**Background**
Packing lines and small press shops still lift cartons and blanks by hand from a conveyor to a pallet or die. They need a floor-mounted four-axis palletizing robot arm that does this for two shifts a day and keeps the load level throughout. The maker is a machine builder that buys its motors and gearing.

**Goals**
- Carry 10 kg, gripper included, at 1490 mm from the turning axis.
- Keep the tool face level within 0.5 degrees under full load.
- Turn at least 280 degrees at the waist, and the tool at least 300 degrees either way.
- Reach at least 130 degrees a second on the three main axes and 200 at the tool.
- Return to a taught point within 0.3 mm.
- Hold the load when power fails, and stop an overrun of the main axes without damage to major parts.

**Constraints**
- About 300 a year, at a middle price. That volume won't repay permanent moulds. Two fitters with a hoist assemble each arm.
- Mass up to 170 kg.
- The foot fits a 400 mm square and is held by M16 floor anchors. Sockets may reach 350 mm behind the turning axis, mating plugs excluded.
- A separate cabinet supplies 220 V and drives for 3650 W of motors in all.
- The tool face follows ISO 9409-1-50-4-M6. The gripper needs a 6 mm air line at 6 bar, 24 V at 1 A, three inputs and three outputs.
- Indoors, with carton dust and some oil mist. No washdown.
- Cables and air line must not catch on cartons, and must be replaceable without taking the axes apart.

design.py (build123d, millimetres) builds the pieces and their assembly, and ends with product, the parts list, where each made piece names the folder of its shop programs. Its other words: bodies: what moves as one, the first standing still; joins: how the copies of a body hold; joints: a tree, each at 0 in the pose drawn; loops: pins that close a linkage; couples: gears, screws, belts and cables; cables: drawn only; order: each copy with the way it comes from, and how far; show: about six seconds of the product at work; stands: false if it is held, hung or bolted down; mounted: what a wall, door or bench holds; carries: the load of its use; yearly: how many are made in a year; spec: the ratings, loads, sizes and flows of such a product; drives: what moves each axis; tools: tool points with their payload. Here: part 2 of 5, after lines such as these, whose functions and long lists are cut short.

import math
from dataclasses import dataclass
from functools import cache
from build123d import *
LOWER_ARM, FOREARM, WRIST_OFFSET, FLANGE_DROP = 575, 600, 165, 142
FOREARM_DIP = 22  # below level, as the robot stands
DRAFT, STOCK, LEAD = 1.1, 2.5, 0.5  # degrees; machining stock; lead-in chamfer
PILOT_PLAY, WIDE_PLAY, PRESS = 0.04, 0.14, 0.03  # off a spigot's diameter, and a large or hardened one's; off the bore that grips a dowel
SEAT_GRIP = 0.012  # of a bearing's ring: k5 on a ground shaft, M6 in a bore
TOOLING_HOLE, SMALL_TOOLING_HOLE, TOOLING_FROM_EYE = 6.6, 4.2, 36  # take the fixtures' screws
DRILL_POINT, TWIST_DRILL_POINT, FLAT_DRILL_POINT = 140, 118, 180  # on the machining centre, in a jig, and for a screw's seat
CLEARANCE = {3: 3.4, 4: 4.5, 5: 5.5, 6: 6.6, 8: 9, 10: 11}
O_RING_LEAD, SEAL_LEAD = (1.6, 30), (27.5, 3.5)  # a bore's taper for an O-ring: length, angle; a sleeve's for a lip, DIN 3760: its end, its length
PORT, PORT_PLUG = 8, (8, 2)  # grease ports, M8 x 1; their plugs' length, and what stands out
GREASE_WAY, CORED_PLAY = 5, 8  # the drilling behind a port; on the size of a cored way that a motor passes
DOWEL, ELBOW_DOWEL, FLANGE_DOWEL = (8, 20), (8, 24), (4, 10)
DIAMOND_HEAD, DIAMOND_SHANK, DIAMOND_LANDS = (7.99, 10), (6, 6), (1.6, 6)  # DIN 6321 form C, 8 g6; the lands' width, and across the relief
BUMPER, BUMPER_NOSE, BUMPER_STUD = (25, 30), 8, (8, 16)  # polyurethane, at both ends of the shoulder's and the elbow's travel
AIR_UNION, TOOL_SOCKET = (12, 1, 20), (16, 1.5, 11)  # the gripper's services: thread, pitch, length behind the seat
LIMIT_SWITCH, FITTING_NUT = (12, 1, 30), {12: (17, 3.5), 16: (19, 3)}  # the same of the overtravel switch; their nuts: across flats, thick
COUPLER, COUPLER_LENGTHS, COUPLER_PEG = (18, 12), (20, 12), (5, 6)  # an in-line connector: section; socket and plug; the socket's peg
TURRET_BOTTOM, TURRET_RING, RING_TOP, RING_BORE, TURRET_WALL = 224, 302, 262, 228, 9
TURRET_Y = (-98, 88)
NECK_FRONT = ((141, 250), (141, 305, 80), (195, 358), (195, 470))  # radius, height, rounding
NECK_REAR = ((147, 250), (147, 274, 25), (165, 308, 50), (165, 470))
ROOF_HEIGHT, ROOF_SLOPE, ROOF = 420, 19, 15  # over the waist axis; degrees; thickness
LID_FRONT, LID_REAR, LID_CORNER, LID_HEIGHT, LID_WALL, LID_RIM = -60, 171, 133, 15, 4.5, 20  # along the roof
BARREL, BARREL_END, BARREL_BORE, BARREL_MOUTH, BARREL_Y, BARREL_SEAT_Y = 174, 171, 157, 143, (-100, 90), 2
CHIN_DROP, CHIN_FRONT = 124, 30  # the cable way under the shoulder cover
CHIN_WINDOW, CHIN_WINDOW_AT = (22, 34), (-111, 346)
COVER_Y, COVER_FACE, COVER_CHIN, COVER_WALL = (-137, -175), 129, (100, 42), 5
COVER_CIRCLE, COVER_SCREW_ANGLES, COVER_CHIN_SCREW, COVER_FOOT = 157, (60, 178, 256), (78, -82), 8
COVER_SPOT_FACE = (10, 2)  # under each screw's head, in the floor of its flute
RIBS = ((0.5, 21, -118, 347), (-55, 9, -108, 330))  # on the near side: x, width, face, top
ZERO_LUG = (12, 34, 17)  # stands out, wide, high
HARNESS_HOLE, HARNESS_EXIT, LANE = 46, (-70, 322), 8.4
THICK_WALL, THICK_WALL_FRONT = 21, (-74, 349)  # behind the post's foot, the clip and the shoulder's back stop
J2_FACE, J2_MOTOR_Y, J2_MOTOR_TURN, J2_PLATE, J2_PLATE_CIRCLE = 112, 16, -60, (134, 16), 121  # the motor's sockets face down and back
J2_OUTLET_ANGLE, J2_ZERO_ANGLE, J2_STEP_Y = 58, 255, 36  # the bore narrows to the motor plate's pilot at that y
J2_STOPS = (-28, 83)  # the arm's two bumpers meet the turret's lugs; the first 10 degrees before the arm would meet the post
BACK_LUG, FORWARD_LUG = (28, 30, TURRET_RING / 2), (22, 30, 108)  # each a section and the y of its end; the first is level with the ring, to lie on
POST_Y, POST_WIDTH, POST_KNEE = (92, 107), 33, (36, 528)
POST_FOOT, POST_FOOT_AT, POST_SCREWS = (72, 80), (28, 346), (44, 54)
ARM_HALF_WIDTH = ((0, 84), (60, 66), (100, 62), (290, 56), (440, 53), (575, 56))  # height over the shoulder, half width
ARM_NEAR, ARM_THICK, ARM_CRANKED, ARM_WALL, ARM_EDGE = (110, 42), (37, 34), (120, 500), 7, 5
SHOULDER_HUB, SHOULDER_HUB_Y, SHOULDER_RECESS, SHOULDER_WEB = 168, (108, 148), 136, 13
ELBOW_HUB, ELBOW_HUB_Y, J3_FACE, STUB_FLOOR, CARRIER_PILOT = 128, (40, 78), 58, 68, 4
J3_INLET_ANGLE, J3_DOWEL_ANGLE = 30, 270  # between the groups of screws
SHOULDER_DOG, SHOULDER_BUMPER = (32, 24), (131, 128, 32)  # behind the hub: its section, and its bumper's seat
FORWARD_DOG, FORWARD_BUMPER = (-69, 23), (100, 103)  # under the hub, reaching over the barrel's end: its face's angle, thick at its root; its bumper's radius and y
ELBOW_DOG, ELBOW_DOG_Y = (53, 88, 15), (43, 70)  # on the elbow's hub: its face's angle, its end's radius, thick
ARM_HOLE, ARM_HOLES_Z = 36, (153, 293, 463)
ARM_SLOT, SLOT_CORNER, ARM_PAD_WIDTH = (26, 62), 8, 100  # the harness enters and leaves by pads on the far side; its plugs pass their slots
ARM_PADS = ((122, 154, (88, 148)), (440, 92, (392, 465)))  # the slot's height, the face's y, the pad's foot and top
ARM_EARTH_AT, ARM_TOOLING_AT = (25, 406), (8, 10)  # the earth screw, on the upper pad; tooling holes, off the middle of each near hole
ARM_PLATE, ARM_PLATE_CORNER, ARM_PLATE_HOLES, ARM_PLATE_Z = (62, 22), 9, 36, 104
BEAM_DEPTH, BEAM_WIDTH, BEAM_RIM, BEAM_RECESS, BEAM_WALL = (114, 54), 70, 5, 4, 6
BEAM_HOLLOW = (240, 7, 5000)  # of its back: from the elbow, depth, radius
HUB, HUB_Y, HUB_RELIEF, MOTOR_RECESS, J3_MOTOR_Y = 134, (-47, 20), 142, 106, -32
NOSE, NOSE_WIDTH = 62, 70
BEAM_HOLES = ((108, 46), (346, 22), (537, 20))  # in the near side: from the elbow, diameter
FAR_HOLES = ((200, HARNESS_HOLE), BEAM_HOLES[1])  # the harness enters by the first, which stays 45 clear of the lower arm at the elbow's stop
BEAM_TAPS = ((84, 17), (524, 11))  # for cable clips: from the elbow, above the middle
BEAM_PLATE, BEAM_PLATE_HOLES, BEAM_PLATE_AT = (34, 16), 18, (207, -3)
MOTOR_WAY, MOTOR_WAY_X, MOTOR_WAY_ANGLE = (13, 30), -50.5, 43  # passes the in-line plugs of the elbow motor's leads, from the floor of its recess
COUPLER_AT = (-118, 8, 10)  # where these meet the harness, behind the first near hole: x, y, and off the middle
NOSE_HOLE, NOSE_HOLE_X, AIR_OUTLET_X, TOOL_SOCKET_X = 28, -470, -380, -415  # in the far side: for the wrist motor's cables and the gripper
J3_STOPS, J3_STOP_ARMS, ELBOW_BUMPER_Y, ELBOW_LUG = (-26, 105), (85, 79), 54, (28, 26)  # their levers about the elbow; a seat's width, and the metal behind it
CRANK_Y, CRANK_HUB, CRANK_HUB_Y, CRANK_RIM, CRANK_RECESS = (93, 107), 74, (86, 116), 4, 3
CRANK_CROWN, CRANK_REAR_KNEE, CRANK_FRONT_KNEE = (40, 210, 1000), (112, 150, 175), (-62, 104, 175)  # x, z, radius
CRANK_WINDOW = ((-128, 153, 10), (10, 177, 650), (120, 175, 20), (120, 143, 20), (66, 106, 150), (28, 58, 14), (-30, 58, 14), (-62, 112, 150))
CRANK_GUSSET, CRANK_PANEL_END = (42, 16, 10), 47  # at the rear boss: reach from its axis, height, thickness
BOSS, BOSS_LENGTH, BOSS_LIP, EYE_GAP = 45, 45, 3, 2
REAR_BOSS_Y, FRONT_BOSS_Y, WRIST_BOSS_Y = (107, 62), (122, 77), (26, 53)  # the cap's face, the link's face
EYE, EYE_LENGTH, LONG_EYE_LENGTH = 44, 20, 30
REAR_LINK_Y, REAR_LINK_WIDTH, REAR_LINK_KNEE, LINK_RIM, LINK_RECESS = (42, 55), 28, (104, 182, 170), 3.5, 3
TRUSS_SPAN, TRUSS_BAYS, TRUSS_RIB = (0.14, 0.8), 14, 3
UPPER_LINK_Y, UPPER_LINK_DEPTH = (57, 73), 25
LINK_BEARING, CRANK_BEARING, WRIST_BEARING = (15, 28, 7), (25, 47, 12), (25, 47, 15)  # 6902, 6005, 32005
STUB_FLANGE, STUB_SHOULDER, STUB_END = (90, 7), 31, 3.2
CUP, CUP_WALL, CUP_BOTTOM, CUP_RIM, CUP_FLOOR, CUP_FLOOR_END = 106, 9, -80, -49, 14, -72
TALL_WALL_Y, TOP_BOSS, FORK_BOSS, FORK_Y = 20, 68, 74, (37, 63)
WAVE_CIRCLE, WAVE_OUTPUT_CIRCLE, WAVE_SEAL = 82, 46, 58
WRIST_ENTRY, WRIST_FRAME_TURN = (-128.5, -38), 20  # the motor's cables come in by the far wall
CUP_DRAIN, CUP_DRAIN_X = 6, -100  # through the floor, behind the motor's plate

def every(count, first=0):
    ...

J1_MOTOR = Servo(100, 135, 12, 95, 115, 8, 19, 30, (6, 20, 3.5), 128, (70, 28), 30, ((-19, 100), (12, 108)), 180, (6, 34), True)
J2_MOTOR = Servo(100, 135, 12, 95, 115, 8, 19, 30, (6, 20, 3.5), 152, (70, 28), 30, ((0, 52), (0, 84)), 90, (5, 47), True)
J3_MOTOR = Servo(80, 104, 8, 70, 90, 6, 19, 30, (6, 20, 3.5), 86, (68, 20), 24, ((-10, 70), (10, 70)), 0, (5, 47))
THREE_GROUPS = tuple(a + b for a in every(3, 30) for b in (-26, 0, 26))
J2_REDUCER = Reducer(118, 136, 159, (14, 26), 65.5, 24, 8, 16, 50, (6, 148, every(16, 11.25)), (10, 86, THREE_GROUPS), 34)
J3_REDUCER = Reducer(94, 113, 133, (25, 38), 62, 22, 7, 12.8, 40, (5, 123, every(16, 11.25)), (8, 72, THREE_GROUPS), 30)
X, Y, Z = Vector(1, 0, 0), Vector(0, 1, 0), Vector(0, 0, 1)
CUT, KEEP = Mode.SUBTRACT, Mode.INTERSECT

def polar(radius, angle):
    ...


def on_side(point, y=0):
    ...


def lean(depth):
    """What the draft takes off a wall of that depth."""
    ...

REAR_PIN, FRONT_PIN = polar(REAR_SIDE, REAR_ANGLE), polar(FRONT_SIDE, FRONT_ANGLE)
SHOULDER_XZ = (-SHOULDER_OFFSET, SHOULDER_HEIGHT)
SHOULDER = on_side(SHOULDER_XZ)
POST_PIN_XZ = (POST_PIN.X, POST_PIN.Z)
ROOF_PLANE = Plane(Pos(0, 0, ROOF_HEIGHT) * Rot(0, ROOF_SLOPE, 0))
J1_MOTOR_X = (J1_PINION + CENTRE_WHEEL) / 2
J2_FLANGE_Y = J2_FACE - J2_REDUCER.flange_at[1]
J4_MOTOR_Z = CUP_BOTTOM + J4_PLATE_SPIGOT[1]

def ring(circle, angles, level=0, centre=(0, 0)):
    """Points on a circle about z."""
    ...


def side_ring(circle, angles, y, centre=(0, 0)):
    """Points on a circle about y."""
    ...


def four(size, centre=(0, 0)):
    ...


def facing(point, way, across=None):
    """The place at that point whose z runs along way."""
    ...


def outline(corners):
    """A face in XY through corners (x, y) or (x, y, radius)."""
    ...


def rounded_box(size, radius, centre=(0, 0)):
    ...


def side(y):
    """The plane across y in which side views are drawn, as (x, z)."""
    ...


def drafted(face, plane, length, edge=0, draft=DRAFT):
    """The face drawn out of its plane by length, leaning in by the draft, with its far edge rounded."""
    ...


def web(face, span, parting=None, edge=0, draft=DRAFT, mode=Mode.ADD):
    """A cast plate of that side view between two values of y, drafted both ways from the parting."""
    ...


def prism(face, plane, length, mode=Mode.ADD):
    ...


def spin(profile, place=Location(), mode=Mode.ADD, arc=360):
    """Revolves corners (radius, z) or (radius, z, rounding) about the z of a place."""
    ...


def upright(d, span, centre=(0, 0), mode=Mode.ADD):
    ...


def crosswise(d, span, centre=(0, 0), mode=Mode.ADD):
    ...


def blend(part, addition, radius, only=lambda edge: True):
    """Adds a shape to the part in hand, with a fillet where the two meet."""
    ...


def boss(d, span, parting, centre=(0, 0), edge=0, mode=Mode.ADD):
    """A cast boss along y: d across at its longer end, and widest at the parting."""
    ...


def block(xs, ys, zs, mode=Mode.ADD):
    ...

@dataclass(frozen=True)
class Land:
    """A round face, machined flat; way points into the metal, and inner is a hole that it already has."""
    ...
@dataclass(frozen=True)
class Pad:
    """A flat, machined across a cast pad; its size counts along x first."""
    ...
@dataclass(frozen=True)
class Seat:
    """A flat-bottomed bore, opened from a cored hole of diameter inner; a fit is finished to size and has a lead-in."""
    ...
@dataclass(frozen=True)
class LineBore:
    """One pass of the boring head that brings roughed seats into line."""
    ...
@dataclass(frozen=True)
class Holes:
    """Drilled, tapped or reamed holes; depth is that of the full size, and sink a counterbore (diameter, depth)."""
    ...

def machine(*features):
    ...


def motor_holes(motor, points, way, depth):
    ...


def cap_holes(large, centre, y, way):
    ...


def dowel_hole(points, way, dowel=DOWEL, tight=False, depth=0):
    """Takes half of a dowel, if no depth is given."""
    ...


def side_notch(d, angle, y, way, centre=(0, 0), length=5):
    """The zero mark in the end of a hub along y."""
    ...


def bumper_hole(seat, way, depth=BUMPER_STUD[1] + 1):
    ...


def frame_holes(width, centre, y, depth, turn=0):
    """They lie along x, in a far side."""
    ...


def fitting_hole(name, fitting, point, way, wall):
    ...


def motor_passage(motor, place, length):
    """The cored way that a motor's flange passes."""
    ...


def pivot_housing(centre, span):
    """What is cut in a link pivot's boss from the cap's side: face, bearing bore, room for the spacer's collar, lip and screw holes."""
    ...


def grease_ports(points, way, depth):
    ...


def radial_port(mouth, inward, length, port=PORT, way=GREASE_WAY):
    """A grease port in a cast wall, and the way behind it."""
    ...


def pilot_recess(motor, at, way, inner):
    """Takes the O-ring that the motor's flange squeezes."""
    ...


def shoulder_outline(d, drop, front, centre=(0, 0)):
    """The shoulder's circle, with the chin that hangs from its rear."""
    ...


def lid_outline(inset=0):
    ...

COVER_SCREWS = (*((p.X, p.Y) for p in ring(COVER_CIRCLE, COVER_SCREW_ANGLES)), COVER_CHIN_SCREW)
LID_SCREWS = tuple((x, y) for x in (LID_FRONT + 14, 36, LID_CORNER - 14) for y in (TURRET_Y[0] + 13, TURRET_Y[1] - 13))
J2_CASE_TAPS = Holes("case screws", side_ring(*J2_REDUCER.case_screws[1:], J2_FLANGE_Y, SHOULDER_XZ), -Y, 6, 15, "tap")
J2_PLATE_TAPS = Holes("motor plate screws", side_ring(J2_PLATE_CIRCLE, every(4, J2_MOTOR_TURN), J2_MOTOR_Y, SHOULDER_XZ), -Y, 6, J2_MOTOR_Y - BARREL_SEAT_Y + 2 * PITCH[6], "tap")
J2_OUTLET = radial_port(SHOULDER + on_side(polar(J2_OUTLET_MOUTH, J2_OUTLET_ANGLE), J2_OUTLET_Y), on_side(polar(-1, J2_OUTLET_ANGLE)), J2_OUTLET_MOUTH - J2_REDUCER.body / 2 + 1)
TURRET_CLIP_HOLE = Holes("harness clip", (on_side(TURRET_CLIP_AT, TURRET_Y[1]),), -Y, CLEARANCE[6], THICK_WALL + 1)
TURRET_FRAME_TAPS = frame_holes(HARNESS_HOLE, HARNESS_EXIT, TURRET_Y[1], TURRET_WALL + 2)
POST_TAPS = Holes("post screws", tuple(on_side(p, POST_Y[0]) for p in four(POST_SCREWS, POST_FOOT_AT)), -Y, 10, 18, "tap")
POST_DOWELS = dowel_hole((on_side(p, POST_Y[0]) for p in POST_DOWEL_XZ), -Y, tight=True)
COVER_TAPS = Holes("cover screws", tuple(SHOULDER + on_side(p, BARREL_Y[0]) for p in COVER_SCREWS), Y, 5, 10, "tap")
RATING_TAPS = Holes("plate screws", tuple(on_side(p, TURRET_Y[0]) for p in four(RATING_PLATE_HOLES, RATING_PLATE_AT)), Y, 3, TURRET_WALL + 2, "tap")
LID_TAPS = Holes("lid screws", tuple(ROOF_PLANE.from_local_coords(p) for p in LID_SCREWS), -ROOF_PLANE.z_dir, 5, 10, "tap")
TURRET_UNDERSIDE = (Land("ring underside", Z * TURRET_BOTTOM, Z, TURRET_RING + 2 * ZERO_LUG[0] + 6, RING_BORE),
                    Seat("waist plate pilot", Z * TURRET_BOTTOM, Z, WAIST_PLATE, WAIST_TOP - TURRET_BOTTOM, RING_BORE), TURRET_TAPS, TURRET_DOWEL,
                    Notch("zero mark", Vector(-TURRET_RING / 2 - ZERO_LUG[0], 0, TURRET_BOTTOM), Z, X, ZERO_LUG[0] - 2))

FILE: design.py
TURRET_FAR_SIDE = (Land("barrel end", SHOULDER + Y * BARREL_Y[1], -Y, BARREL_END + 4, J2_REDUCER.flange - 5),
                   Seat("flange recess", SHOULDER + Y * BARREL_Y[1], -Y, J2_REDUCER.flange + 1, BARREL_Y[1] - J2_FLANGE_Y, J2_PLATE[0] - 5, fit=False),
                   Seat("reducer pilot", SHOULDER + Y * J2_FLANGE_Y, -Y, J2_REDUCER.body + PILOT_PLAY, J2_FLANGE_Y - J2_STEP_Y, J2_PLATE[0] - 5, lead=O_RING_LEAD),
                   Seat("motor plate pilot", SHOULDER + Y * J2_STEP_Y, -Y, J2_PLATE[0] + PILOT_PLAY, J2_STEP_Y - J2_MOTOR_Y, J2_MOTOR.frame + CORED_PLAY, lead=O_RING_LEAD),
                   side_notch(BARREL_END, J2_ZERO_ANGLE, BARREL_Y[1], -Y, SHOULDER_XZ, 8),
                   Pad("post pad", on_side(POST_FOOT_AT, POST_Y[0]), -Y, (POST_FOOT[0] + 4, POST_FOOT[1] + 4)),
                   Seat("grommet hole", on_side(HARNESS_EXIT, TURRET_Y[1]), -Y, HARNESS_HOLE, TURRET_WALL + 1, HARNESS_HOLE - 6, fit=False),
                   J2_CASE_TAPS, POST_TAPS, POST_DOWELS, TURRET_CLIP_HOLE, TURRET_FRAME_TAPS)
TURRET_NEAR_SIDE = (Land("cover face", SHOULDER + Y * BARREL_Y[0], Y, BARREL + 4, BARREL_MOUTH),
                    Pad("cover face at the chin", SHOULDER + Vector(BARREL / 5, BARREL_Y[0], -CHIN_DROP / 2 - 10), Y, (BARREL * 0.64, CHIN_DROP - 14)), COVER_TAPS, RATING_TAPS)


def neck(inset=0, lift=0):
    """The turret's flared body, flat at its sides, up to the sloping roof."""
    with BuildPart() as body:
        for profile, turn in ((NECK_FRONT, 90), (NECK_REAR, -90)):
            wall = [(r - inset, z + inset * 0.5 * (k in (1, 2)), *rest) for k, (r, z, *rest) in enumerate(profile)]
            spin([(0, profile[0][1]), *wall, (0, profile[-1][1])], Rot(0, 0, turn), arc=180)
        block((-300, 300), (TURRET_Y[0] + inset, TURRET_Y[1] - inset), (0, 600), KEEP)
        fillet([e for face in body.faces().filter_by(Axis.Y) for e in face.edges() if abs((e % 0.5).Z) > 0.1], 6 - inset / 3)
        split(bisect_by=ROOF_PLANE.offset(lift), keep=Keep.BOTTOM)
    return body.part


def back_lug():
    """The side view of the lug that the lower arm's first bumper meets."""
    (x, _, z), (width, depth, _) = SHOULDER_BUMPER, BACK_LUG
    return Pos(SHOULDER_XZ) * Rot(0, 0, J2_STOPS[0]) * rounded_box((width, depth), 3, (x, z + 1 - BUMPER[1] - depth / 2))


def forward_lug():
    """A rib along the barrel's back, whose end the second bumper meets; there it stands off the reducer's flange, and is bevelled to clear the arm's plate."""
    (radius, y), (width, depth, end), rim, turn = FORWARD_BUMPER, FORWARD_LUG, BARREL_Y[1] + STOCK, FORWARD_DOG[0] + J2_STOPS[1]
    face, tip, back = BUMPER[1] - lean(y), radius + width / 2, on_side(polar(1, turn + 90))
    section = outline([(BARREL / 3, face), (tip, face, 3), (tip, face + depth / 2, 6), (BARREL / 3, face + depth)])
    with BuildPart(mode=Mode.PRIVATE) as lug:
        add(drafted(Pos(SHOULDER_XZ) * Rot(0, 0, turn) * section, side(0), -end))
        spin([(0, rim), (BARREL / 2 + 1, rim), (BARREL / 2 + 1 + lean(end - rim), end), (0, end)], facing(SHOULDER, Y), CUT)
        split(bisect_by=Plane(SHOULDER + back * (face + 12) + Y * end, z_dir=-back - 2 * Y))
    return lug.part


@cache
def turret_skin():
    r, bottom = TURRET_RING / 2, TURRET_BOTTOM - STOCK
    near = BARREL_Y[0] - STOCK
    with BuildPart() as skin:
        spin([(0, bottom), (r, bottom), (r, RING_TOP - 1, 4), (0, RING_TOP + 7)])
        blend(skin, neck(), 3)
        add(drafted(shoulder_outline(BARREL + 2 * lean(near), CHIN_DROP + lean(near), CHIN_FRONT - 1, SHOULDER_XZ), side(0), -near))
        boss(BARREL, (0, -near), 0, SHOULDER_XZ)
        crosswise(BARREL + 9, (TURRET_Y[1], -near), SHOULDER_XZ, CUT)
        boss(BARREL_END, (TURRET_Y[1], BARREL_Y[1] + STOCK), TURRET_Y[1], SHOULDER_XZ)
        roof = min(skin.faces().filter_by(GeomType.PLANE), key=lambda face: (face.normal_at() - ROOF_PLANE.z_dir).length)
        fillet(roof.edges().filter_by(lambda edge: edge.length > 60 and edge.center().X < LID_FRONT), 8)
        for x, width, y, top in RIBS:
            foot = RING_TOP - 22
            blend(skin, drafted(rounded_box((width, top - foot), width * 0.45, (x, (top + foot) / 2)), side(TURRET_Y[0] + 1), TURRET_Y[0] + 1 - y, width * 0.4), 3)
        web(rounded_box((2 * ZERO_LUG[0], ZERO_LUG[2] + STOCK - 0.5), 2, (-r, TURRET_BOTTOM + (ZERO_LUG[2] - STOCK + 0.5) / 2)), (-ZERO_LUG[1] / 2, ZERO_LUG[1] / 2), edge=1.5)
        add(drafted(rounded_box(POST_FOOT, 10, POST_FOOT_AT), side(TURRET_Y[1]), TURRET_Y[1] - POST_Y[0] - STOCK, draft=5))
        add(drafted(back_lug(), side(TURRET_Y[1]), TURRET_Y[1] - BACK_LUG[2], 2))
        add(forward_lug())
    return skin.part


@cache
def turret_room():
    """The turret's inside with its openings."""
    near, far = BARREL_Y[0] - STOCK, BARREL_Y[1] + STOCK
    foot, (front, low) = four(POST_FOOT, POST_FOOT_AT), THICK_WALL_FRONT
    with BuildPart() as room:
        add(neck(TURRET_WALL, -ROOF))
        with BuildPart(mode=CUT):
            upright(TURRET_RING, (0, RING_TOP - 4))
            upright(RING_BORE, (0, RING_TOP), mode=CUT)
        crosswise(BARREL, (BARREL_SEAT_Y, far), SHOULDER_XZ, CUT)
        crosswise(BARREL, (near, BARREL_Y[0] + 15), SHOULDER_XZ, CUT)
        prism(outline([(*foot[0], 10), (*foot[1], 10), (*foot[2], 10), (front, foot[3][1], 10), (front, low, 10), (foot[0][0] - 26, low - 8, 10), (foot[0][0], low - 8)]), side(TURRET_Y[1]), THICK_WALL, CUT)
        upright(RING_BORE, (TURRET_BOTTOM - STOCK, RING_TOP - 9))
        add(motor_passage(J1_MOTOR, Pos(J1_MOTOR_X, 0, TURRET_BOTTOM - STOCK), ROOF_HEIGHT - TURRET_BOTTOM))
        lugs, seat, recess = J2_MOTOR_Y + STOCK, J2_PLATE[0] / 2 - STOCK, J2_REDUCER.flange / 2 - 2
        spin([(0, near), (BARREL_MOUTH / 2, near), (BARREL_MOUTH / 2, BARREL_Y[0] + 15), (BARREL_BORE / 2, BARREL_Y[0] + 15, 4), (BARREL_BORE / 2, BARREL_SEAT_Y, 4),
              (0, BARREL_SEAT_Y)], facing(SHOULDER, Y))
        add(motor_passage(J2_MOTOR, facing(SHOULDER + Y * BARREL_SEAT_Y, Y, on_side(polar(1, J2_MOTOR_TURN))), lugs - BARREL_SEAT_Y))
        spin([(0, lugs), (seat, lugs), (seat, J2_FLANGE_Y + STOCK), (recess, J2_FLANGE_Y + STOCK), (recess, far), (0, far)], facing(SHOULDER, Y))
        prism(rounded_box(CHIN_WINDOW, 10, CHIN_WINDOW_AT), side(near), -40)
        crosswise(HARNESS_HOLE - 6, (TURRET_Y[1] - 2 * TURRET_WALL, TURRET_Y[1]), HARNESS_EXIT)
        prism(lid_outline(LID_RIM - 2), ROOF_PLANE, -ROOF - 5)
    return room.part


def make_turret():
    with BuildPart() as turret:
        add(turret_skin())
        add(turret_room(), mode=CUT)
        machine(*TURRET_UNDERSIDE, *TURRET_FAR_SIDE, *TURRET_NEAR_SIDE, LID_TAPS, J2_PLATE_TAPS, *J2_OUTLET)
    return turret.part


# ================================================================ covers
COVER_HOLES = Holes("cover screws", tuple(on_side(p, BARREL_Y[0]) for p in COVER_SCREWS), -Y, CLEARANCE[5], COVER_FOOT + 1)
COVER_RIM = (Land("rim", Y * BARREL_Y[0], -Y, BARREL + 6, BARREL_MOUTH - 10), Pad("rim at the chin", Vector(BARREL / 5, BARREL_Y[0], -CHIN_DROP / 2 - 10), -Y, (BARREL * 0.64, CHIN_DROP - 14)), COVER_HOLES)
COVER_SEATS = Holes("screws' seats", tuple(on_side(p, BARREL_Y[0] - COVER_FOOT) for p in COVER_SCREWS), Y, *COVER_SPOT_FACE, point=FLAT_DRILL_POINT)
LID_WELL = (12, 8)  # counterbored for the screws' heads
LID_HOLES = Holes("lid screws", tuple(Vector(*p, 0) for p in LID_SCREWS), Z, CLEARANCE[5], LID_HEIGHT - LID_WELL[1] + 1)
LID_SEATS = Holes("screws' seats", tuple(Vector(*p, LID_HEIGHT) for p in LID_SCREWS), -Z, *LID_WELL, point=FLAT_DRILL_POINT)
LID_RIM_FACE = Pad("rim", Vector((LID_FRONT + LID_REAR) / 2, sum(TURRET_Y) / 2, 0), Z, (LID_REAR - LID_FRONT + 4, TURRET_Y[1] - TURRET_Y[0]))


def cover_form(wall):
    rim, (shoulder, face) = BARREL_Y[0] + STOCK, COVER_Y
    slant, narrower = wall * 0.3, 1.5 * lean(shoulder - rim)
    sections = ((rim, BARREL - 2 * wall, CHIN_DROP - wall, CHIN_FRONT + wall / 2), (shoulder + slant, BARREL - 2 * wall - 2 * narrower, CHIN_DROP - wall - narrower, CHIN_FRONT + wall / 2 + 1),
                (face + wall, COVER_FACE - 1.2 * wall, COVER_CHIN[0] - 0.6 * wall, COVER_CHIN[1]))
    return Solid.make_loft([(side(y) * shoulder_outline(*sizes)).outer_wire() for y, *sizes in sections], ruled=True)


def scallop(point, width, y, length):
    """A round-bottomed flute along the cover's wall, open outward, that widens toward the cover's face."""
    outward = 0 if point == COVER_CHIN_SCREW else math.degrees(math.atan2(point[1], point[0]))
    r = width / 2 + lean(length)
    flute = Pos(*point) * Rot(0, 0, outward) * outline([(-r, -r, r), (30, -r), (30, r), (-r, r, r)])
    return drafted(flute, side(y - length), -length)


@cache
def cover_skin():
    with BuildPart() as skin:
        add(cover_form(0))
        fillet(skin.faces().sort_by(Axis.Y)[0].edges(), 3)
        for point in COVER_SCREWS:
            add(scallop(point, 12, BARREL_Y[0] - COVER_FOOT, BARREL_Y[0] - COVER_Y[1]), mode=CUT)
    return skin.part


@cache
def cover_casting():
    rim, length = BARREL_Y[0] + STOCK, BARREL_Y[0] - COVER_Y[1] + STOCK
    with BuildPart() as room:
        add(cover_form(COVER_WALL))
        fillet(room.faces().sort_by(Axis.Y)[0].edges(), 3)
        for point in COVER_SCREWS:
            add(scallop(point, 12 + 2 * COVER_WALL - 2, rim, length), mode=CUT)
    return cover_skin() - room.part


def make_shoulder_cover():
    with BuildPart() as cover:
        add(cover_casting())
        machine(*COVER_RIM, COVER_SEATS)
    return cover.part


@cache
def lid_skin():
    return drafted(lid_outline(), Plane.XY.offset(-STOCK), LID_HEIGHT + STOCK, 5, draft=6)


def lid_casting():
    return lid_skin() - drafted(lid_outline(LID_RIM - 1), Plane.XY.offset(-STOCK), LID_HEIGHT + STOCK - LID_WALL, 3, draft=6)


def make_turret_lid():
    with BuildPart() as lid:
        add(lid_casting())
        machine(LID_RIM_FACE, LID_HOLES, LID_SEATS)
    return lid.part


# ================================================================ rear post
POST_HOLES = Holes("post screws", POST_TAPS.points, Y, CLEARANCE[10], POST_Y[1] - POST_Y[0] + 3)
POST_INNER_SIDE = (Pad("foot", on_side(POST_FOOT_AT, POST_Y[0]), Y, (POST_FOOT[0] + 8, POST_FOOT[1] + 8)), POST_HOLES,
                   dowel_hole(POST_DOWELS.points, Y, depth=POST_Y[1] - POST_Y[0] + 3))

POST_OUTER_SIDE = (Pad("screw face", on_side(POST_FOOT_AT, POST_Y[1]), -Y, (POST_FOOT[0] + 8, POST_FOOT[1] + 8)), *pivot_housing(POST_PIN_XZ, REAR_BOSS_Y))
POST_PARTING = sum(POST_Y) / 2


@cache
def post_casting():
    (x, z), (knee, level), half = POST_PIN_XZ, POST_KNEE, POST_WIDTH / 2
    foot, top = POST_FOOT_AT[0], POST_FOOT_AT[1] + POST_FOOT[1] / 2 - 12
    with BuildPart() as post:
        web(outline([(foot - 26, top), (foot + 30, top), (knee + half + 8, top + 70, 150), (knee + half + 5, level, 180), (x + half - 2, z - 8), (x - half, z + 6),
                     (knee - half + 5, level + 8, 210), (knee - half + 5, top + 70, 150)]), (POST_Y[0] + 1, POST_Y[1] - 1), edge=3)
        web(rounded_box(POST_FOOT, 10, POST_FOOT_AT), (POST_Y[0] - STOCK, POST_Y[1] + STOCK))
        blend(post, boss(BOSS - 1, (REAR_BOSS_Y[1], REAR_BOSS_Y[0] + STOCK), POST_PARTING, POST_PIN_XZ, 1.5, mode=Mode.PRIVATE), 3)
    return post.part


def make_rear_post():
    with BuildPart() as post:
        add(post_casting())
        machine(*POST_INNER_SIDE, *POST_OUTER_SIDE)
    return post.part


# ================================================================ lower arm: its origin lies on the shoulder axis
def arm_row(z):
    """Half width, near face and far face of the lower arm at that height."""
    t = min(max((z - ARM_CRANKED[0]) / (ARM_CRANKED[1] - ARM_CRANKED[0]), 0), 1)
    t = t * t * (3 - 2 * t)
    (z0, w0), (z1, w1) = next(pair for pair in zip(ARM_HALF_WIDTH, ARM_HALF_WIDTH[1:]) if z <= pair[1][0])
    near = ARM_NEAR[0] + (ARM_NEAR[1] - ARM_NEAR[0]) * t
    return w0 + (w1 - w0) * (z - z0) / (z1 - z0), near, near + ARM_THICK[0] + (ARM_THICK[1] - ARM_THICK[0]) * t


def arm_section(half, near, far, edge):
    """A box section whose wide faces fall away from the parting at x = 0."""
    fall = lean(half)
    return outline([(0, near), (half, near + fall, edge), (half, far - fall, edge), (0, far), (-half, far - fall, edge), (-half, near + fall, edge)])


def arm_beam(wall, low, high):
    levels = [low + (high - low) * k / 14 for k in range(15)]
    return [Plane.XY.offset(z) * arm_section(half - wall, near + wall, far - wall, ARM_EDGE - wall / 4) for z in levels for half, near, far in [arm_row(z)]]


ELBOW_XZ = (0, LOWER_ARM)
SHOULDER_WEB_Y = J2_FACE + SHOULDER_WEB
J2_OUTPUT_HOLES = Holes("carrier screws", side_ring(*J2_REDUCER.output_screws[1:], SHOULDER_WEB_Y), -Y, CLEARANCE[10], SHOULDER_WEB + 10)
J3_OUTPUT_HOLES = Holes("carrier screws", side_ring(J3_REDUCER.output_screws[1], [-a for a in THREE_GROUPS], STUB_FLOOR, ELBOW_XZ), -Y, CLEARANCE[8], STUB_FLOOR - J3_FACE + 1)
J2_DOWEL = dowel_hole(side_ring(J2_REDUCER.output_screws[1], (90,), J2_FACE), Y, DIAMOND_SHANK, True, DIAMOND_SHANK[1] + 1)
J3_DOWEL = dowel_hole(side_ring(J3_REDUCER.output_screws[1], (J3_DOWEL_ANGLE,), J3_FACE, ELBOW_XZ), Y, ELBOW_DOWEL, True, STUB_FLOOR - J3_FACE + 1)
J3_INLET = radial_port(side_ring(ELBOW_HUB, (J3_INLET_ANGLE,), (J3_FACE + STUB_FLOOR) / 2, ELBOW_XZ)[0], on_side(polar(-1, J3_INLET_ANGLE)), ELBOW_HUB / 2 - 14)
J3_RISER = Holes("grease way", side_ring(30, (J3_INLET_ANGLE,), J3_FACE, ELBOW_XZ), Y, PORT, 6)
ARM_EARTH_TAP = Holes("earth screw", (on_side(ARM_EARTH_AT, ARM_PADS[1][1]),), -Y, 5, 15, "tap")
ARM_PAD_FACES = [Pad("harness pad", Vector(0, y, (foot + top) / 2), -Y, (ARM_PAD_WIDTH + 4, top - foot + 4), STOCK + 2) for _, y, (foot, top) in ARM_PADS]
ARM_FRAME_TAPS = [frame_holes(ARM_SLOT[1], (0, z), y, 8) for z, y, _ in ARM_PADS]
DOG_ROOT = 60
SHOULDER_BUMPER_TAP = bumper_hole(Vector(SHOULDER_BUMPER) + Z * lean(SHOULDER_BUMPER[0] - DOG_ROOT), on_side(polar(1, 90 + DRAFT)))
FORWARD_BUMPER_TAP = bumper_hole(on_side(polar(FORWARD_BUMPER[0], FORWARD_DOG[0]), FORWARD_BUMPER[1]), on_side(polar(1, FORWARD_DOG[0] - 90)), FORWARD_DOG[1])
J2_GREASE = grease_ports([Y * SHOULDER_WEB_Y], -Y, SHOULDER_WEB + 2)
ARM_PLATE_Y = ARM_NEAR[0] - 0.5
ARM_PLATE_TAPS = Holes("plate screws", tuple(on_side(p, ARM_PLATE_Y) for p in four((ARM_PLATE_HOLES, 0), (0, ARM_PLATE_Z))[:2]), Y, 3, ARM_WALL + 4, "tap")
ARM_TOOLING = Holes("drain and tooling holes", tuple(Vector(x, arm_row(z)[2] + 2, z) for level in ARM_HOLES_Z for x, z in four((2 * ARM_TOOLING_AT[0], 0), (0, level + ARM_TOOLING_AT[1]))[:2]),
                    -Y, TOOLING_HOLE, ARM_WALL + 5)
ARM_FAR_SIDE = (Land("shoulder hub", Y * SHOULDER_HUB_Y[1], -Y, SHOULDER_HUB + 4, SHOULDER_RECESS, STOCK + 2), Land("screw face", Y * SHOULDER_WEB_Y, -Y, SHOULDER_RECESS - 26),
                Land("elbow hub", on_side(ELBOW_XZ, ELBOW_HUB_Y[1]), -Y, ELBOW_HUB + 4, STUB_FLANGE[0] - 6, STOCK + 1.5),
                Seat("stub pilot", on_side(ELBOW_XZ, ELBOW_HUB_Y[1]), -Y, STUB_FLANGE[0], ELBOW_HUB_Y[1] - STUB_FLOOR, STUB_FLANGE[0] - 6, floor=True),
                *ARM_PAD_FACES, *ARM_FRAME_TAPS, J2_OUTPUT_HOLES, J3_OUTPUT_HOLES, J2_GREASE, ARM_EARTH_TAP)
J3_CASE_ROOM = J3_REDUCER.body + 2
ARM_NEAR_SIDE = (Land("shoulder hub", Y * SHOULDER_HUB_Y[0], Y, SHOULDER_HUB + 4, stock=STOCK + 2), Land("elbow hub", on_side(ELBOW_XZ, ELBOW_HUB_Y[0]), Y, ELBOW_HUB + 4, J3_CASE_ROOM - 6, STOCK + 1.5),
                 Seat("J2 carrier pilot", Y * SHOULDER_HUB_Y[0], Y, J2_REDUCER.output + PILOT_PLAY, J2_FACE - SHOULDER_HUB_Y[0]),
                 Seat("room for the J3 case", on_side(ELBOW_XZ, ELBOW_HUB_Y[0]), Y, J3_CASE_ROOM, J3_FACE - CARRIER_PILOT - ELBOW_HUB_Y[0], J3_CASE_ROOM - 6, fit=False, floor=True),
                 Seat("J3 carrier pilot", on_side(ELBOW_XZ, J3_FACE - CARRIER_PILOT), Y, J3_REDUCER.output + PILOT_PLAY, CARRIER_PILOT), J2_DOWEL, J3_DOWEL, J3_RISER,
                 side_notch(SHOULDER_HUB, J2_ZERO_ANGLE, SHOULDER_HUB_Y[0], Y), side_notch(ELBOW_HUB, 0, ELBOW_HUB_Y[0], Y, ELBOW_XZ, 9),
                 Pad("plate seat", Vector(0, ARM_PLATE_Y, ARM_PLATE_Z), Y, (ARM_PLATE[0] + 4, ARM_PLATE[1] + 4)), ARM_PLATE_TAPS)


def arm_hub(d, span, level):
    with BuildPart() as hub:
        prism(arm_section(d / 2 + 1, span[0] - lean(d / 2), span[1] + lean(d / 2), 0), Plane.XY.offset(level - d), 2 * d)
        crosswise(d, (0, 200), (0, level), KEEP)
    return hub.part


def harness_pad(y, foot, top):
    """As cast: its face and its edges fall away from the parting."""
    half = ARM_PAD_WIDTH / 2
    root, face = arm_row(top)[2] - 3, y + STOCK + lean(half)
    with BuildPart(mode=Mode.PRIVATE) as pad:
        add(drafted(arm_section(half, foot, top, 8), side(root), root - face - 1, draft=8))
        prism(arm_section(ARM_PAD_WIDTH, 0, face, 0), Plane.XY, LOWER_ARM, KEEP)
    return pad.part


def forward_dog():
    """Seats the second bumper, and slopes back to the hub."""
    (angle, thick), (radius, y), half = FORWARD_DOG, FORWARD_BUMPER, BUMPER[0] / 2
    root, under, near = SHOULDER_HUB / 2 - 8, SHOULDER_HUB / 2 + 3, SHOULDER_HUB_Y[0] - STOCK
    section = outline([(root, near), (under, near), (under, y - half + 0.5, 2), (radius + half, y - half + 0.5, 6), (radius + half, y + half, 6), (root, y + 3 * half)])
    with BuildPart(mode=Mode.PRIVATE) as dog:
        prism(section, Plane.XY, -thick)
        prism(outline([(root, 0), (radius + half, 0), (radius + half, -thick / 4), (radius + half / 3, -0.75 * thick, 6), (root, -thick)]), side(0), -2 * y, KEEP)
    return dog.part.moved(Rot(0, -angle, 0))


def elbow_dog():
    angle, end, thick = ELBOW_DOG
    section = outline([(ELBOW_HUB / 2 - 4, 0), (end, 0, 2), (end, -thick / 2, 5), (ELBOW_HUB / 2 - 4, -thick - 1)])
    return Solid.extrude(side(ELBOW_DOG_Y[0]) * Pos(ELBOW_XZ) * Rot(0, 0, angle) * section, Y * (ELBOW_DOG_Y[1] - ELBOW_DOG_Y[0]))


@cache
def lower_arm_skin():
    with BuildPart() as skin:
        loft(arm_beam(0, 20, LOWER_ARM - 5))
        blend(skin, arm_hub(SHOULDER_HUB, (SHOULDER_HUB_Y[0] - STOCK, SHOULDER_HUB_Y[1] + STOCK), 0), 3)
        blend(skin, arm_hub(ELBOW_HUB, (ELBOW_HUB_Y[0] - STOCK, ELBOW_HUB_Y[1] + STOCK), LOWER_ARM), 3)
        add(drafted(rounded_box(ARM_PLATE, ARM_PLATE_CORNER + 1, (0, ARM_PLATE_Z)), side(ARM_NEAR[0] + 3), 3 + STOCK, draft=8))
        for _, y, span in ARM_PADS:
            add(harness_pad(y, *span))
        add([forward_dog(), elbow_dog()])
        x, y, z = SHOULDER_BUMPER
        add(drafted(rounded_box(SHOULDER_DOG, 3, (y, z + SHOULDER_DOG[1] / 2)), Plane.YZ.offset(DOG_ROOT), x + BUMPER[0] / 2 + 2 - DOG_ROOT, 2))
    return skin.part


@cache
def lower_arm_room():
    """The hollow beam with its three openings."""
    floor = SHOULDER_WEB_Y + STOCK
    with BuildPart() as room:
        loft(arm_beam(ARM_WALL, 30, LOWER_ARM - ELBOW_HUB / 2 + 12))
        crosswise(J2_REDUCER.output + 10, (0, floor), mode=CUT)
        crosswise(J3_CASE_ROOM + 2 * ARM_WALL, (0, 200), ELBOW_XZ, CUT)
        spin([(0, floor), (SHOULDER_RECESS / 2, floor, 6), (SHOULDER_RECESS / 2, SHOULDER_HUB_Y[1] + 8), (0, SHOULDER_HUB_Y[1] + 8)], facing(Vector(), Y))
        for z in ARM_HOLES_Z:
            crosswise(ARM_HOLE, (arm_row(z)[1] - 8, arm_row(z)[1] + ARM_WALL + 9), (0, z))
        crosswise(STUB_FLANGE[0] - 6, (STUB_FLOOR + STOCK, ELBOW_HUB_Y[1] + 8), ELBOW_XZ)
        crosswise(J3_CASE_ROOM - 6, (ELBOW_HUB_Y[0] - 8, J3_FACE - CARRIER_PILOT - STOCK), ELBOW_XZ)
        for z, y, _ in ARM_PADS:
            prism(rounded_box(ARM_SLOT[::-1], SLOT_CORNER, (0, z)), side(y + 2 * STOCK), y + 2 * STOCK - sum(arm_row(z)[1:]) / 2)
    return room.part


def make_lower_arm():
    with BuildPart() as arm:
        add(lower_arm_skin())
        add(lower_arm_room(), mode=CUT)
        machine(ARM_TOOLING, *ARM_FAR_SIDE, *ARM_NEAR_SIDE, SHOULDER_BUMPER_TAP, FORWARD_BUMPER_TAP, *J3_INLET)
    return arm.part


# ================================================================ forearm: its origin lies on the elbow axis, and it runs along -x
def elbow_bumper_hole(tip, way, stop):
    """For the bumper that points that way and meets the lower arm at its point tip, when J3 stands at stop."""
    turn = stop - FOREARM_DIP
    seat = (Vector(tip) - Vector(polar(BUMPER[1], way))).rotate(Axis.Z, turn)
    return bumper_hole(on_side((seat.X, seat.Y), ELBOW_BUMPER_Y), on_side(polar(-1, way + turn)) - Y * lean(1))


NOSE_XZ = (-FOREARM, 0)
GREASE_ROOM_Y = J3_FACE - J3_REDUCER.length - 2
PANEL_Y = BEAM_WIDTH / 2 - BEAM_RECESS
J3_CASE_TAPS = Holes("case screws", side_ring(*J3_REDUCER.case_screws[1:], HUB_Y[1]), -Y, 5, 14, "tap")
J3_MOTOR_TAPS = motor_holes(J3_MOTOR, lambda d, a: side_ring(d, a, J3_MOTOR_Y), Y, 14)
J3_OUTLET_Y = (J3_MOTOR_Y + GREASE_ROOM_Y) / 2
J3_OUTLET_MOUTH = HUB / 2 + lean(J3_OUTLET_Y - HUB_Y[0])
J3_OUTLET = radial_port(Vector(J3_OUTLET_MOUTH, J3_OUTLET_Y, 0), -X, J3_OUTLET_MOUTH - J3_MOTOR.pilot / 2 + 1)
ELBOW_BUMPER_TAPS = (elbow_bumper_hole((-arm_row(LOWER_ARM - J3_STOP_ARMS[0])[0], -J3_STOP_ARMS[0]), 0, J3_STOPS[0]),
                     elbow_bumper_hole(polar(J3_STOP_ARMS[1], ELBOW_DOG[0]), ELBOW_DOG[0] - 90, J3_STOPS[1]))
ELBOW_LUG_END = (ELBOW_BUMPER_TAPS[0].points[0] + ELBOW_BUMPER_TAPS[1].points[0]) / 2 + Vector(-10, BUMPER[0] / 2 + 1, 0)
AIR_OUTLET_TAP = fitting_hole("air union", AIR_UNION, Vector(AIR_OUTLET_X, PANEL_Y, 0), -Y, BEAM_WALL)
TOOL_SOCKET_HOLE = Holes("tool socket", (Vector(TOOL_SOCKET_X, PANEL_Y, 0),), -Y, TOOL_SOCKET[0] + 0.5, BEAM_WALL + 1)
LIMIT_SWITCH_HOLE = Holes("overtravel switch", (Vector(-BEAM_HOLES[2][0], PANEL_Y, 0),), -Y, LIMIT_SWITCH[0] + 0.5, BEAM_WALL + 1)
FOREARM_FRAME_TAPS = [frame_holes(d, (x, 0), PANEL_Y, BEAM_WALL + 2) for x, d in ((-FAR_HOLES[0][0], HARNESS_HOLE), (NOSE_HOLE_X, NOSE_HOLE))]
COUPLER_HOLES = Holes("couplers' pegs", tuple(Vector(COUPLER_AT[0] - COUPLER_PEG[0], PANEL_Y - BEAM_WALL, z) for z in (-COUPLER_AT[2], COUPLER_AT[2])), Y, COUPLER_PEG[0], BEAM_WALL + 1, point=TWIST_DRILL_POINT)
BEAM_PLATE_TAPS = Holes("plate screws", tuple(on_side(p, -PANEL_Y) for p in four((0, BEAM_PLATE_HOLES), (-BEAM_PLATE_AT[0], BEAM_PLATE_AT[1]))[1:3]), Y, 3, BEAM_WALL + 2, "tap")
CLIP_TAPS = Holes("cable clip holes", tuple(Vector(-x, -PANEL_Y, z) for x, z in BEAM_TAPS), Y, 5, BEAM_WALL + 2, "tap")
FOREARM_TOOLING = Holes("tooling hole", (CLIP_TAPS.points[1] + Y * 2 * PANEL_Y,), -Y, SMALL_TOOLING_HOLE, BEAM_WALL + 1)
SHAFT_SET_SCREW = Holes("set screw", (on_side(NOSE_XZ) - X * (NOSE / 2 + 1),), X, 8, NOSE / 2 - 6, "tap")
FOREARM_FAR_SIDE = (Land("hub", Y * HUB_Y[1], -Y, HUB + 4, J3_REDUCER.body - 6), Land("nose", on_side(NOSE_XZ, NOSE_WIDTH / 2), -Y, NOSE + 4),
                    Seat("reducer pilot", Y * HUB_Y[1], -Y, J3_REDUCER.body + PILOT_PLAY, HUB_Y[1] - GREASE_ROOM_Y, J3_MOTOR.pilot - 6, lead=O_RING_LEAD),
                    Seat("motor pilot", Y * GREASE_ROOM_Y, -Y, J3_MOTOR.pilot, GREASE_ROOM_Y - J3_MOTOR_Y + STOCK + 0.5, J3_MOTOR.pilot - 6),
                    Seat("wrist shaft bore", on_side(NOSE_XZ, NOSE_WIDTH / 2), -Y, WRIST_BEARING[0] + PILOT_PLAY, NOSE_WIDTH + STOCK + 0.5),
                    Seat("grommet hole", Vector(NOSE_HOLE_X, PANEL_Y, 0), -Y, NOSE_HOLE, BEAM_WALL + 1, fit=False),
                    Pad("lug's end", ELBOW_LUG_END, -Y, (3.2 * ELBOW_LUG[0], 2 * ELBOW_LUG[1])), side_notch(HUB + 1, -FOREARM_DIP, HUB_Y[1], -Y),
                    J3_CASE_TAPS, AIR_OUTLET_TAP, TOOL_SOCKET_HOLE, LIMIT_SWITCH_HOLE, *FOREARM_FRAME_TAPS)
FOREARM_NEAR_SIDE = (Seat("motor recess", Y * HUB_Y[0], Y, MOTOR_RECESS, J3_MOTOR_Y - HUB_Y[0], J3_MOTOR.pilot, fit=False), Land("nose", on_side(NOSE_XZ, -NOSE_WIDTH / 2), Y, NOSE + 4, WRIST_BEARING[0]),
                     pilot_recess(J3_MOTOR, Y * J3_MOTOR_Y, Y, J3_MOTOR.pilot), J3_MOTOR_TAPS, BEAM_PLATE_TAPS)
MOTOR_WAY_AT, MOTOR_WAY_ALONG = Vector(MOTOR_WAY_X, J3_MOTOR_Y, 0), Vector(polar(1, 180 - MOTOR_WAY_ANGLE))


def half_depth(x):
    return (BEAM_DEPTH[0] + (BEAM_DEPTH[1] - BEAM_DEPTH[0]) * x / FOREARM) / 2


def beam_outline(inset, start, end, radius=0):
    """The forearm's side view between two distances from the elbow: a straight belly and a slightly hollow back."""
    knee, hollow, sweep = BEAM_HOLLOW

    def belly(x):
        return half_depth(x) - inset

    def back(x):
        return belly(x) - hollow * min(x / knee, (FOREARM - x) / (FOREARM - knee))
    return outline([(-start, -belly(start), radius), (-start, back(start), radius), (-knee, back(knee), sweep), (-end, back(end), radius), (-end, -belly(end), radius)])


def elbow_lug():
    """A block behind each bumper's seat, and a bridge between the two, bevelled along its back."""
    root, (width, depth), blocks = PANEL_Y - 1, ELBOW_LUG, []
    for tap in ELBOW_BUMPER_TAPS:
        into = Vector(tap.way.X, tap.way.Z).normalized()
        seat, across = Vector(tap.points[0].X, tap.points[0].Z) - into * lean(ELBOW_BUMPER_Y - root), Z.cross(into) * width / 2
        blocks.append([seat - across, seat + across, seat + across + into * depth, seat - across + into * depth])
    (near, far, behind, top), (upper, inner, under, _) = blocks
    with BuildPart(mode=Mode.PRIVATE) as lug:
        add(drafted(outline([*((p.X, p.Y, 2) for p in (near, far, behind, top, upper, inner)), (under.X, under.Y, width / 2)]), side(root), root - ELBOW_LUG_END.Y - STOCK))
        back = Z.cross(top - upper).normalized()
        split(bisect_by=Plane(on_side((upper.X, upper.Y), ELBOW_BUMPER_Y + 5), z_dir=on_side((back.X, back.Y), -1)))
    return lug.part


@cache
def forearm_skin():
    relief, top = HUB_RELIEF / 2, HUB_Y[1] + STOCK
    with BuildPart() as skin:
        web(beam_outline(-0.5, 0, FOREARM), (-BEAM_WIDTH / 2 + 0.2, BEAM_WIDTH / 2 - 0.2), edge=2)
        for sign in (-1, 1):
            add(drafted(beam_outline(BEAM_RIM - 1, 20, FOREARM - 10), side(sign * BEAM_WIDTH / 2), sign * BEAM_RECESS, 3, draft=15), mode=CUT)
        boss(HUB, (HUB_Y[0], top), 0, edge=2)
        spin([(0, top), (relief, top), (relief + 0.5, BEAM_WIDTH / 2), (0, BEAM_WIDTH / 2)], facing(Vector(), Y), CUT)  # round the reducer's flange
        add(elbow_lug())
        boss(NOSE, (-NOSE_WIDTH / 2 - STOCK, NOSE_WIDTH / 2 + STOCK), 0, NOSE_XZ)
    return skin.part


@cache
def forearm_room():
    """The motor's recess and the side openings."""
    inner, top = PANEL_Y - BEAM_WALL, HUB_Y[1] + STOCK
    recess, pilot, bore, floor = MOTOR_RECESS / 2 - STOCK, J3_MOTOR.pilot / 2 - 3, J3_REDUCER.body / 2 - 3, J3_MOTOR_Y - STOCK
    with BuildPart() as room:
        prism(beam_outline(BEAM_WALL, 40, FOREARM - NOSE / 2 - 2, 5), side(inner), 2 * inner)
        fillet(room.faces().filter_by(Axis.Y).edges(), 3)
        crosswise(HUB - 2, (-inner, inner), mode=CUT)
        crosswise(HUB_RELIEF + 2 * BEAM_WALL, (top - BEAM_WALL - STOCK, inner), mode=CUT)
        spin([(0, HUB_Y[0]), (recess, HUB_Y[0]), (recess, floor), (pilot, floor), (pilot, GREASE_ROOM_Y + STOCK), (bore, GREASE_ROOM_Y + STOCK), (bore, top), (0, top)], facing(Vector(), Y))
        for holes, y in ((BEAM_HOLES, -PANEL_Y), (FAR_HOLES, PANEL_Y)):
            for x, d in holes:
                crosswise(d, (0, y), (-x, 0))
        prism(rounded_box(MOTOR_WAY, MOTOR_WAY[0] / 2), Plane(MOTOR_WAY_AT - MOTOR_WAY_ALONG * 9, x_dir=Z.cross(MOTOR_WAY_ALONG), z_dir=MOTOR_WAY_ALONG), 45)
    return room.part


def make_forearm():
    with BuildPart() as forearm:
        add(forearm_skin())
        add(forearm_room(), mode=CUT)
        machine(FOREARM_TOOLING, CLIP_TAPS, *FOREARM_FAR_SIDE, *FOREARM_NEAR_SIDE, SHAFT_SET_SCREW, *ELBOW_BUMPER_TAPS, COUPLER_HOLES, *J3_OUTLET)
    return forearm.part


# ================================================================ bell crank: its origin lies on the elbow axis
CRANK_PARTING = sum(CRANK_Y) / 2
CRANK_TOOLING = Holes("tooling holes", (*side_ring(100, (48, 118), CRANK_Y[1]), on_side(REAR_PIN, CRANK_Y[1]) - X * (CRANK_GUSSET[0] + 12)), -Y, TOOLING_HOLE, CRANK_Y[1] - CRANK_Y[0] + 1)
CRANK_FAR_SIDE = (Land("cap face", Y * CRANK_HUB_Y[1], -Y, CRANK_HUB + 4, 36), Seat("lip", Y * CRANK_HUB_Y[1], -Y, CRANK_BEARING[1] - 6, CRANK_HUB_Y[1] - CRANK_HUB_Y[0] + 0.5, 34, fit=False),
                  Seat("6005 seat", Y * CRANK_HUB_Y[1], -Y, CRANK_BEARING[1] - SEAT_GRIP, CRANK_HUB_Y[1] - CRANK_HUB_Y[0] - BOSS_LIP, CRANK_BEARING[1] - 6), cap_holes(True, (0, 0), CRANK_HUB_Y[1], -Y),
                  *pivot_housing(REAR_PIN, REAR_BOSS_Y), *pivot_housing(FRONT_PIN, FRONT_BOSS_Y))


def sink_panel(face, span, depth, edge=0):
    """Sinks a panel into both sides of a cast web."""
    with BuildPart(mode=Mode.PRIVATE) as panel:
        prism(face, Plane.XY, depth)
        if edge:
            fillet(panel.edges().group_by(Axis.Z)[-1], edge)
    add([panel.part.mirror(Plane.XY).moved(Location(side(span[0]))), panel.part.moved(Location(side(span[1])))], mode=CUT)


@cache
def crank_casting():
    (rx, rz), (fx, fz), r = REAR_PIN, FRONT_PIN, BOSS / 2 - 1
    rim = outline([(rx, rz - r), (rx, rz + r), CRANK_CROWN, (fx - 3, fz + r), (fx - 8, fz - r + 2), CRANK_FRONT_KNEE, (-31, -4), (30, -10), CRANK_REAR_KNEE])
    window, (reach, height, thick) = outline(CRANK_WINDOW), CRANK_GUSSET
    panel = Face(rim.outer_wire().offset_2d(-CRANK_RIM), [window.outer_wire().offset_2d(CRANK_RIM - 1)]) - rounded_box((2 * CRANK_PANEL_END, 2 * BOSS), 0, REAR_PIN)
    with BuildPart(mode=Mode.PRIVATE) as gusset:
        add(drafted(rounded_box((reach, thick), 2, (rx - reach / 2, rz - 2)), side(CRANK_Y[0]), 2 * height, draft=2))
        prism(outline([(rx - reach, CRANK_Y[0]), (rx - r, CRANK_Y[0] - height), (rx, CRANK_Y[0] - height), (rx, CRANK_Y[0])]), Plane.XY, 2 * rz, KEEP)
    with BuildPart() as crank:
        web(rim, CRANK_Y, edge=1.5, draft=3)
        for y in CRANK_Y:
            add(drafted(window, side(y), y - CRANK_PARTING, draft=3), mode=CUT)
        sink_panel(panel, CRANK_Y, CRANK_RECESS, 2.5)
        add(gusset.part)
        boss(CRANK_HUB, (CRANK_HUB_Y[0], CRANK_HUB_Y[1] + STOCK), CRANK_PARTING, edge=1.5)
        for pin, (cap, link) in ((REAR_PIN, REAR_BOSS_Y), (FRONT_PIN, FRONT_BOSS_Y)):
            boss(BOSS - 1, (link, cap + STOCK), CRANK_PARTING, pin, 1.5)
        spin([(0, 80), (19, 80), (17.5, CRANK_PARTING), (19, 120), (0, 120)], facing(Vector(), Y), CUT)
    return crank.part


def make_bell_crank():
    with BuildPart() as crank:
        add(crank_casting())
        machine(CRANK_TOOLING, *CRANK_FAR_SIDE)
    return crank.part


# ================================================================ links
REAR_EYE_Y = (REAR_BOSS_Y[1] - EYE_GAP - EYE_LENGTH, REAR_BOSS_Y[1] - EYE_GAP)
CRANK_EYE_Y = (FRONT_BOSS_Y[1] - EYE_GAP - LONG_EYE_LENGTH, FRONT_BOSS_Y[1] - EYE_GAP)
WRIST_EYE_Y = (WRIST_BOSS_Y[1] + EYE_GAP, WRIST_BOSS_Y[1] + EYE_GAP + EYE_LENGTH)
REAR_LINK_EYES = (((0, 0), REAR_EYE_Y), (ELBOW_XZ, REAR_EYE_Y))
UPPER_LINK_EYES = (((0, 0), CRANK_EYE_Y), (NOSE_XZ, WRIST_EYE_Y))


def link_tooling(places, span):
    return Holes("tooling holes", tuple(on_side(p, span[1]) for p in places), -Y, SMALL_TOOLING_HOLE, span[1] - span[0])


REAR_LINK_TOOLING = link_tooling(((TOOLING_FROM_EYE * REAR_LINK_KNEE[0] / REAR_LINK_KNEE[1], TOOLING_FROM_EYE),
                                  (TOOLING_FROM_EYE * REAR_LINK_KNEE[0] / (LOWER_ARM - REAR_LINK_KNEE[1]), LOWER_ARM - TOOLING_FROM_EYE)), REAR_LINK_Y)
UPPER_LINK_TOOLING = link_tooling(((-TOOLING_FROM_EYE, 0), (TOOLING_FROM_EYE - FOREARM, 0)), UPPER_LINK_Y)


def eye_faces(eyes, end):
    return tuple(Land("eye", on_side(centre, span[end]), -Y if end else Y, EYE + 4) for centre, span in eyes)


def eye_bores(eyes):
    return tuple(Seat("pin bore", on_side(centre, span[1]), -Y, LINK_BEARING[0] + PRESS, span[1] - span[0] + 0.5) for centre, span in eyes)


def bow(offset):
    """The corners of a line that runs beside the rear link's centre line, behind it by offset."""
    x, z, radius = REAR_LINK_KNEE
    low, high = Vector(z, -x).normalized(), Vector(LOWER_ARM - z, x).normalized()
    knee = Vector(x, z) + (low + high) * (offset / (1 + low.dot(high)))
    return [(low.X * offset, low.Y * offset), (knee.X, knee.Y, radius + offset), (high.X * offset, LOWER_ARM + high.Y * offset)]


@cache
def rear_link_casting():
    half, parting = REAR_LINK_WIDTH / 2, sum(REAR_LINK_Y) / 2
    panel = outline(bow(half - LINK_RIM) + bow(LINK_RIM - half)[::-1])
    flanks = [Wire([e for e in outline(bow(offset)).edges() if e.length < LOWER_ARM - 20]) for offset in (half - 2, 2 - half)]
    flanks = [(lambda t, w=w: w @ (t if (w @ 0).Y < 100 else 1 - t)) for w in flanks]
    nodes = [flanks[k % 2](TRUSS_SPAN[0] + (TRUSS_SPAN[1] - TRUSS_SPAN[0]) * k / TRUSS_BAYS) for k in range(TRUSS_BAYS + 1)]
    with BuildSketch() as pockets:
        add(panel)
        for a, b in zip(nodes, nodes[1:]):
            SlotCenterPoint((a + b) / 2, b, TRUSS_RIB, mode=CUT)
    with BuildPart() as link:
        loft([side(y) * outline(bow(half - fall) + bow(fall - half)[::-1]) for y, fall in ((REAR_LINK_Y[0], 0.4), (parting, 0), (REAR_LINK_Y[1], 0.4))], ruled=True)
        sink_panel(pockets.sketch, REAR_LINK_Y, LINK_RECESS)
        for centre, (near, far) in REAR_LINK_EYES:
            blend(link, boss(EYE - 2, (near - STOCK, far + STOCK), parting, centre, mode=Mode.PRIVATE), 2)
    return link.part


def make_rear_link():
    with BuildPart() as link:
        add(rear_link_casting())
        machine(REAR_LINK_TOOLING, *eye_faces(REAR_LINK_EYES, 0), *eye_faces(REAR_LINK_EYES, 1), *eye_bores(REAR_LINK_EYES))
    return link.part

@cache
def upper_link_casting():
    middle = (-FOREARM / 2, 0)
    with BuildPart() as link:
        web(rounded_box((FOREARM, UPPER_LINK_DEPTH), 0, middle), UPPER_LINK_Y, edge=1.5, draft=3)
        for y, way in zip(UPPER_LINK_Y, (-1, 1)):
            add(drafted(rounded_box((FOREARM - EYE - 6, UPPER_LINK_DEPTH - 2 * LINK_RIM), 4, middle), side(y), way * (LINK_RECESS + 1), 2.5, draft=12), mode=CUT)
        for centre, (near, far) in UPPER_LINK_EYES:
            boss(EYE + 1, (near - STOCK, far + STOCK), sum(UPPER_LINK_Y) / 2, centre)
    return link.part


def make_upper_link():
    with BuildPart() as link:
        add(upper_link_casting())
        machine(UPPER_LINK_TOOLING, *eye_faces(UPPER_LINK_EYES, 0), *eye_faces(UPPER_LINK_EYES, 1), *eye_bores(UPPER_LINK_EYES))
    return link.part


# ================================================================ wrist bracket: its origin lies on the wrist pivot
J4_XY = (-WRIST_OFFSET, 0)
WAVE_TAPS = Holes("reducer screws", ring(WAVE_CIRCLE, every(8, 22.5), J4_MOTOR_Z, J4_XY), Z, 5, CUP_FLOOR, "tap")
WRIST_TOOLING = Holes("tooling holes", (Vector(-156, CUP / 2, -30), Vector(-112, CUP / 2, -24)), -Y, TOOLING_HOLE, CUP_WALL + 3)
FORK_CORE = WRIST_BEARING[1] - 6


def fork_cheek(way):
    """What is cut in a cheek from outside: the cap's face, the bearing's seat and the cap's screw holes."""
    mouth = way * -FORK_Y[1]
    return (Land("cap face", mouth, way, FORK_BOSS + 6, FORK_CORE), Seat("32005 seat", mouth, way, WRIST_BEARING[1] - SEAT_GRIP, FORK_Y[1] - FORK_Y[0] + 1, FORK_CORE, in_line=True),
            cap_holes(True, (0, 0), mouth.Y, way))


WRIST_FRAME_TAPS = frame_holes(NOSE_HOLE, WRIST_ENTRY, CUP / 2, CUP_WALL + 2, WRIST_FRAME_TURN)
WRIST_DRAIN = Holes("drain", (Vector(CUP_DRAIN_X, 0, CUP_BOTTOM),), Z, CUP_DRAIN, CUP_FLOOR + 1, above=STOCK + 0.5)
WRIST_FAR_SIDE = (*fork_cheek(-Y), Seat("grommet hole", on_side(WRIST_ENTRY, CUP / 2), -Y, NOSE_HOLE, CUP_WALL + 1, fit=False), WRIST_FRAME_TAPS)
WRIST_NEAR_SIDE = (*fork_cheek(Y), LineBore("32005 seats", -Y * FORK_Y[1], Y, WRIST_BEARING[1] - SEAT_GRIP, 2 * FORK_Y[1] + 0.5), *pivot_housing(FRONT_PIN, WRIST_BOSS_Y))
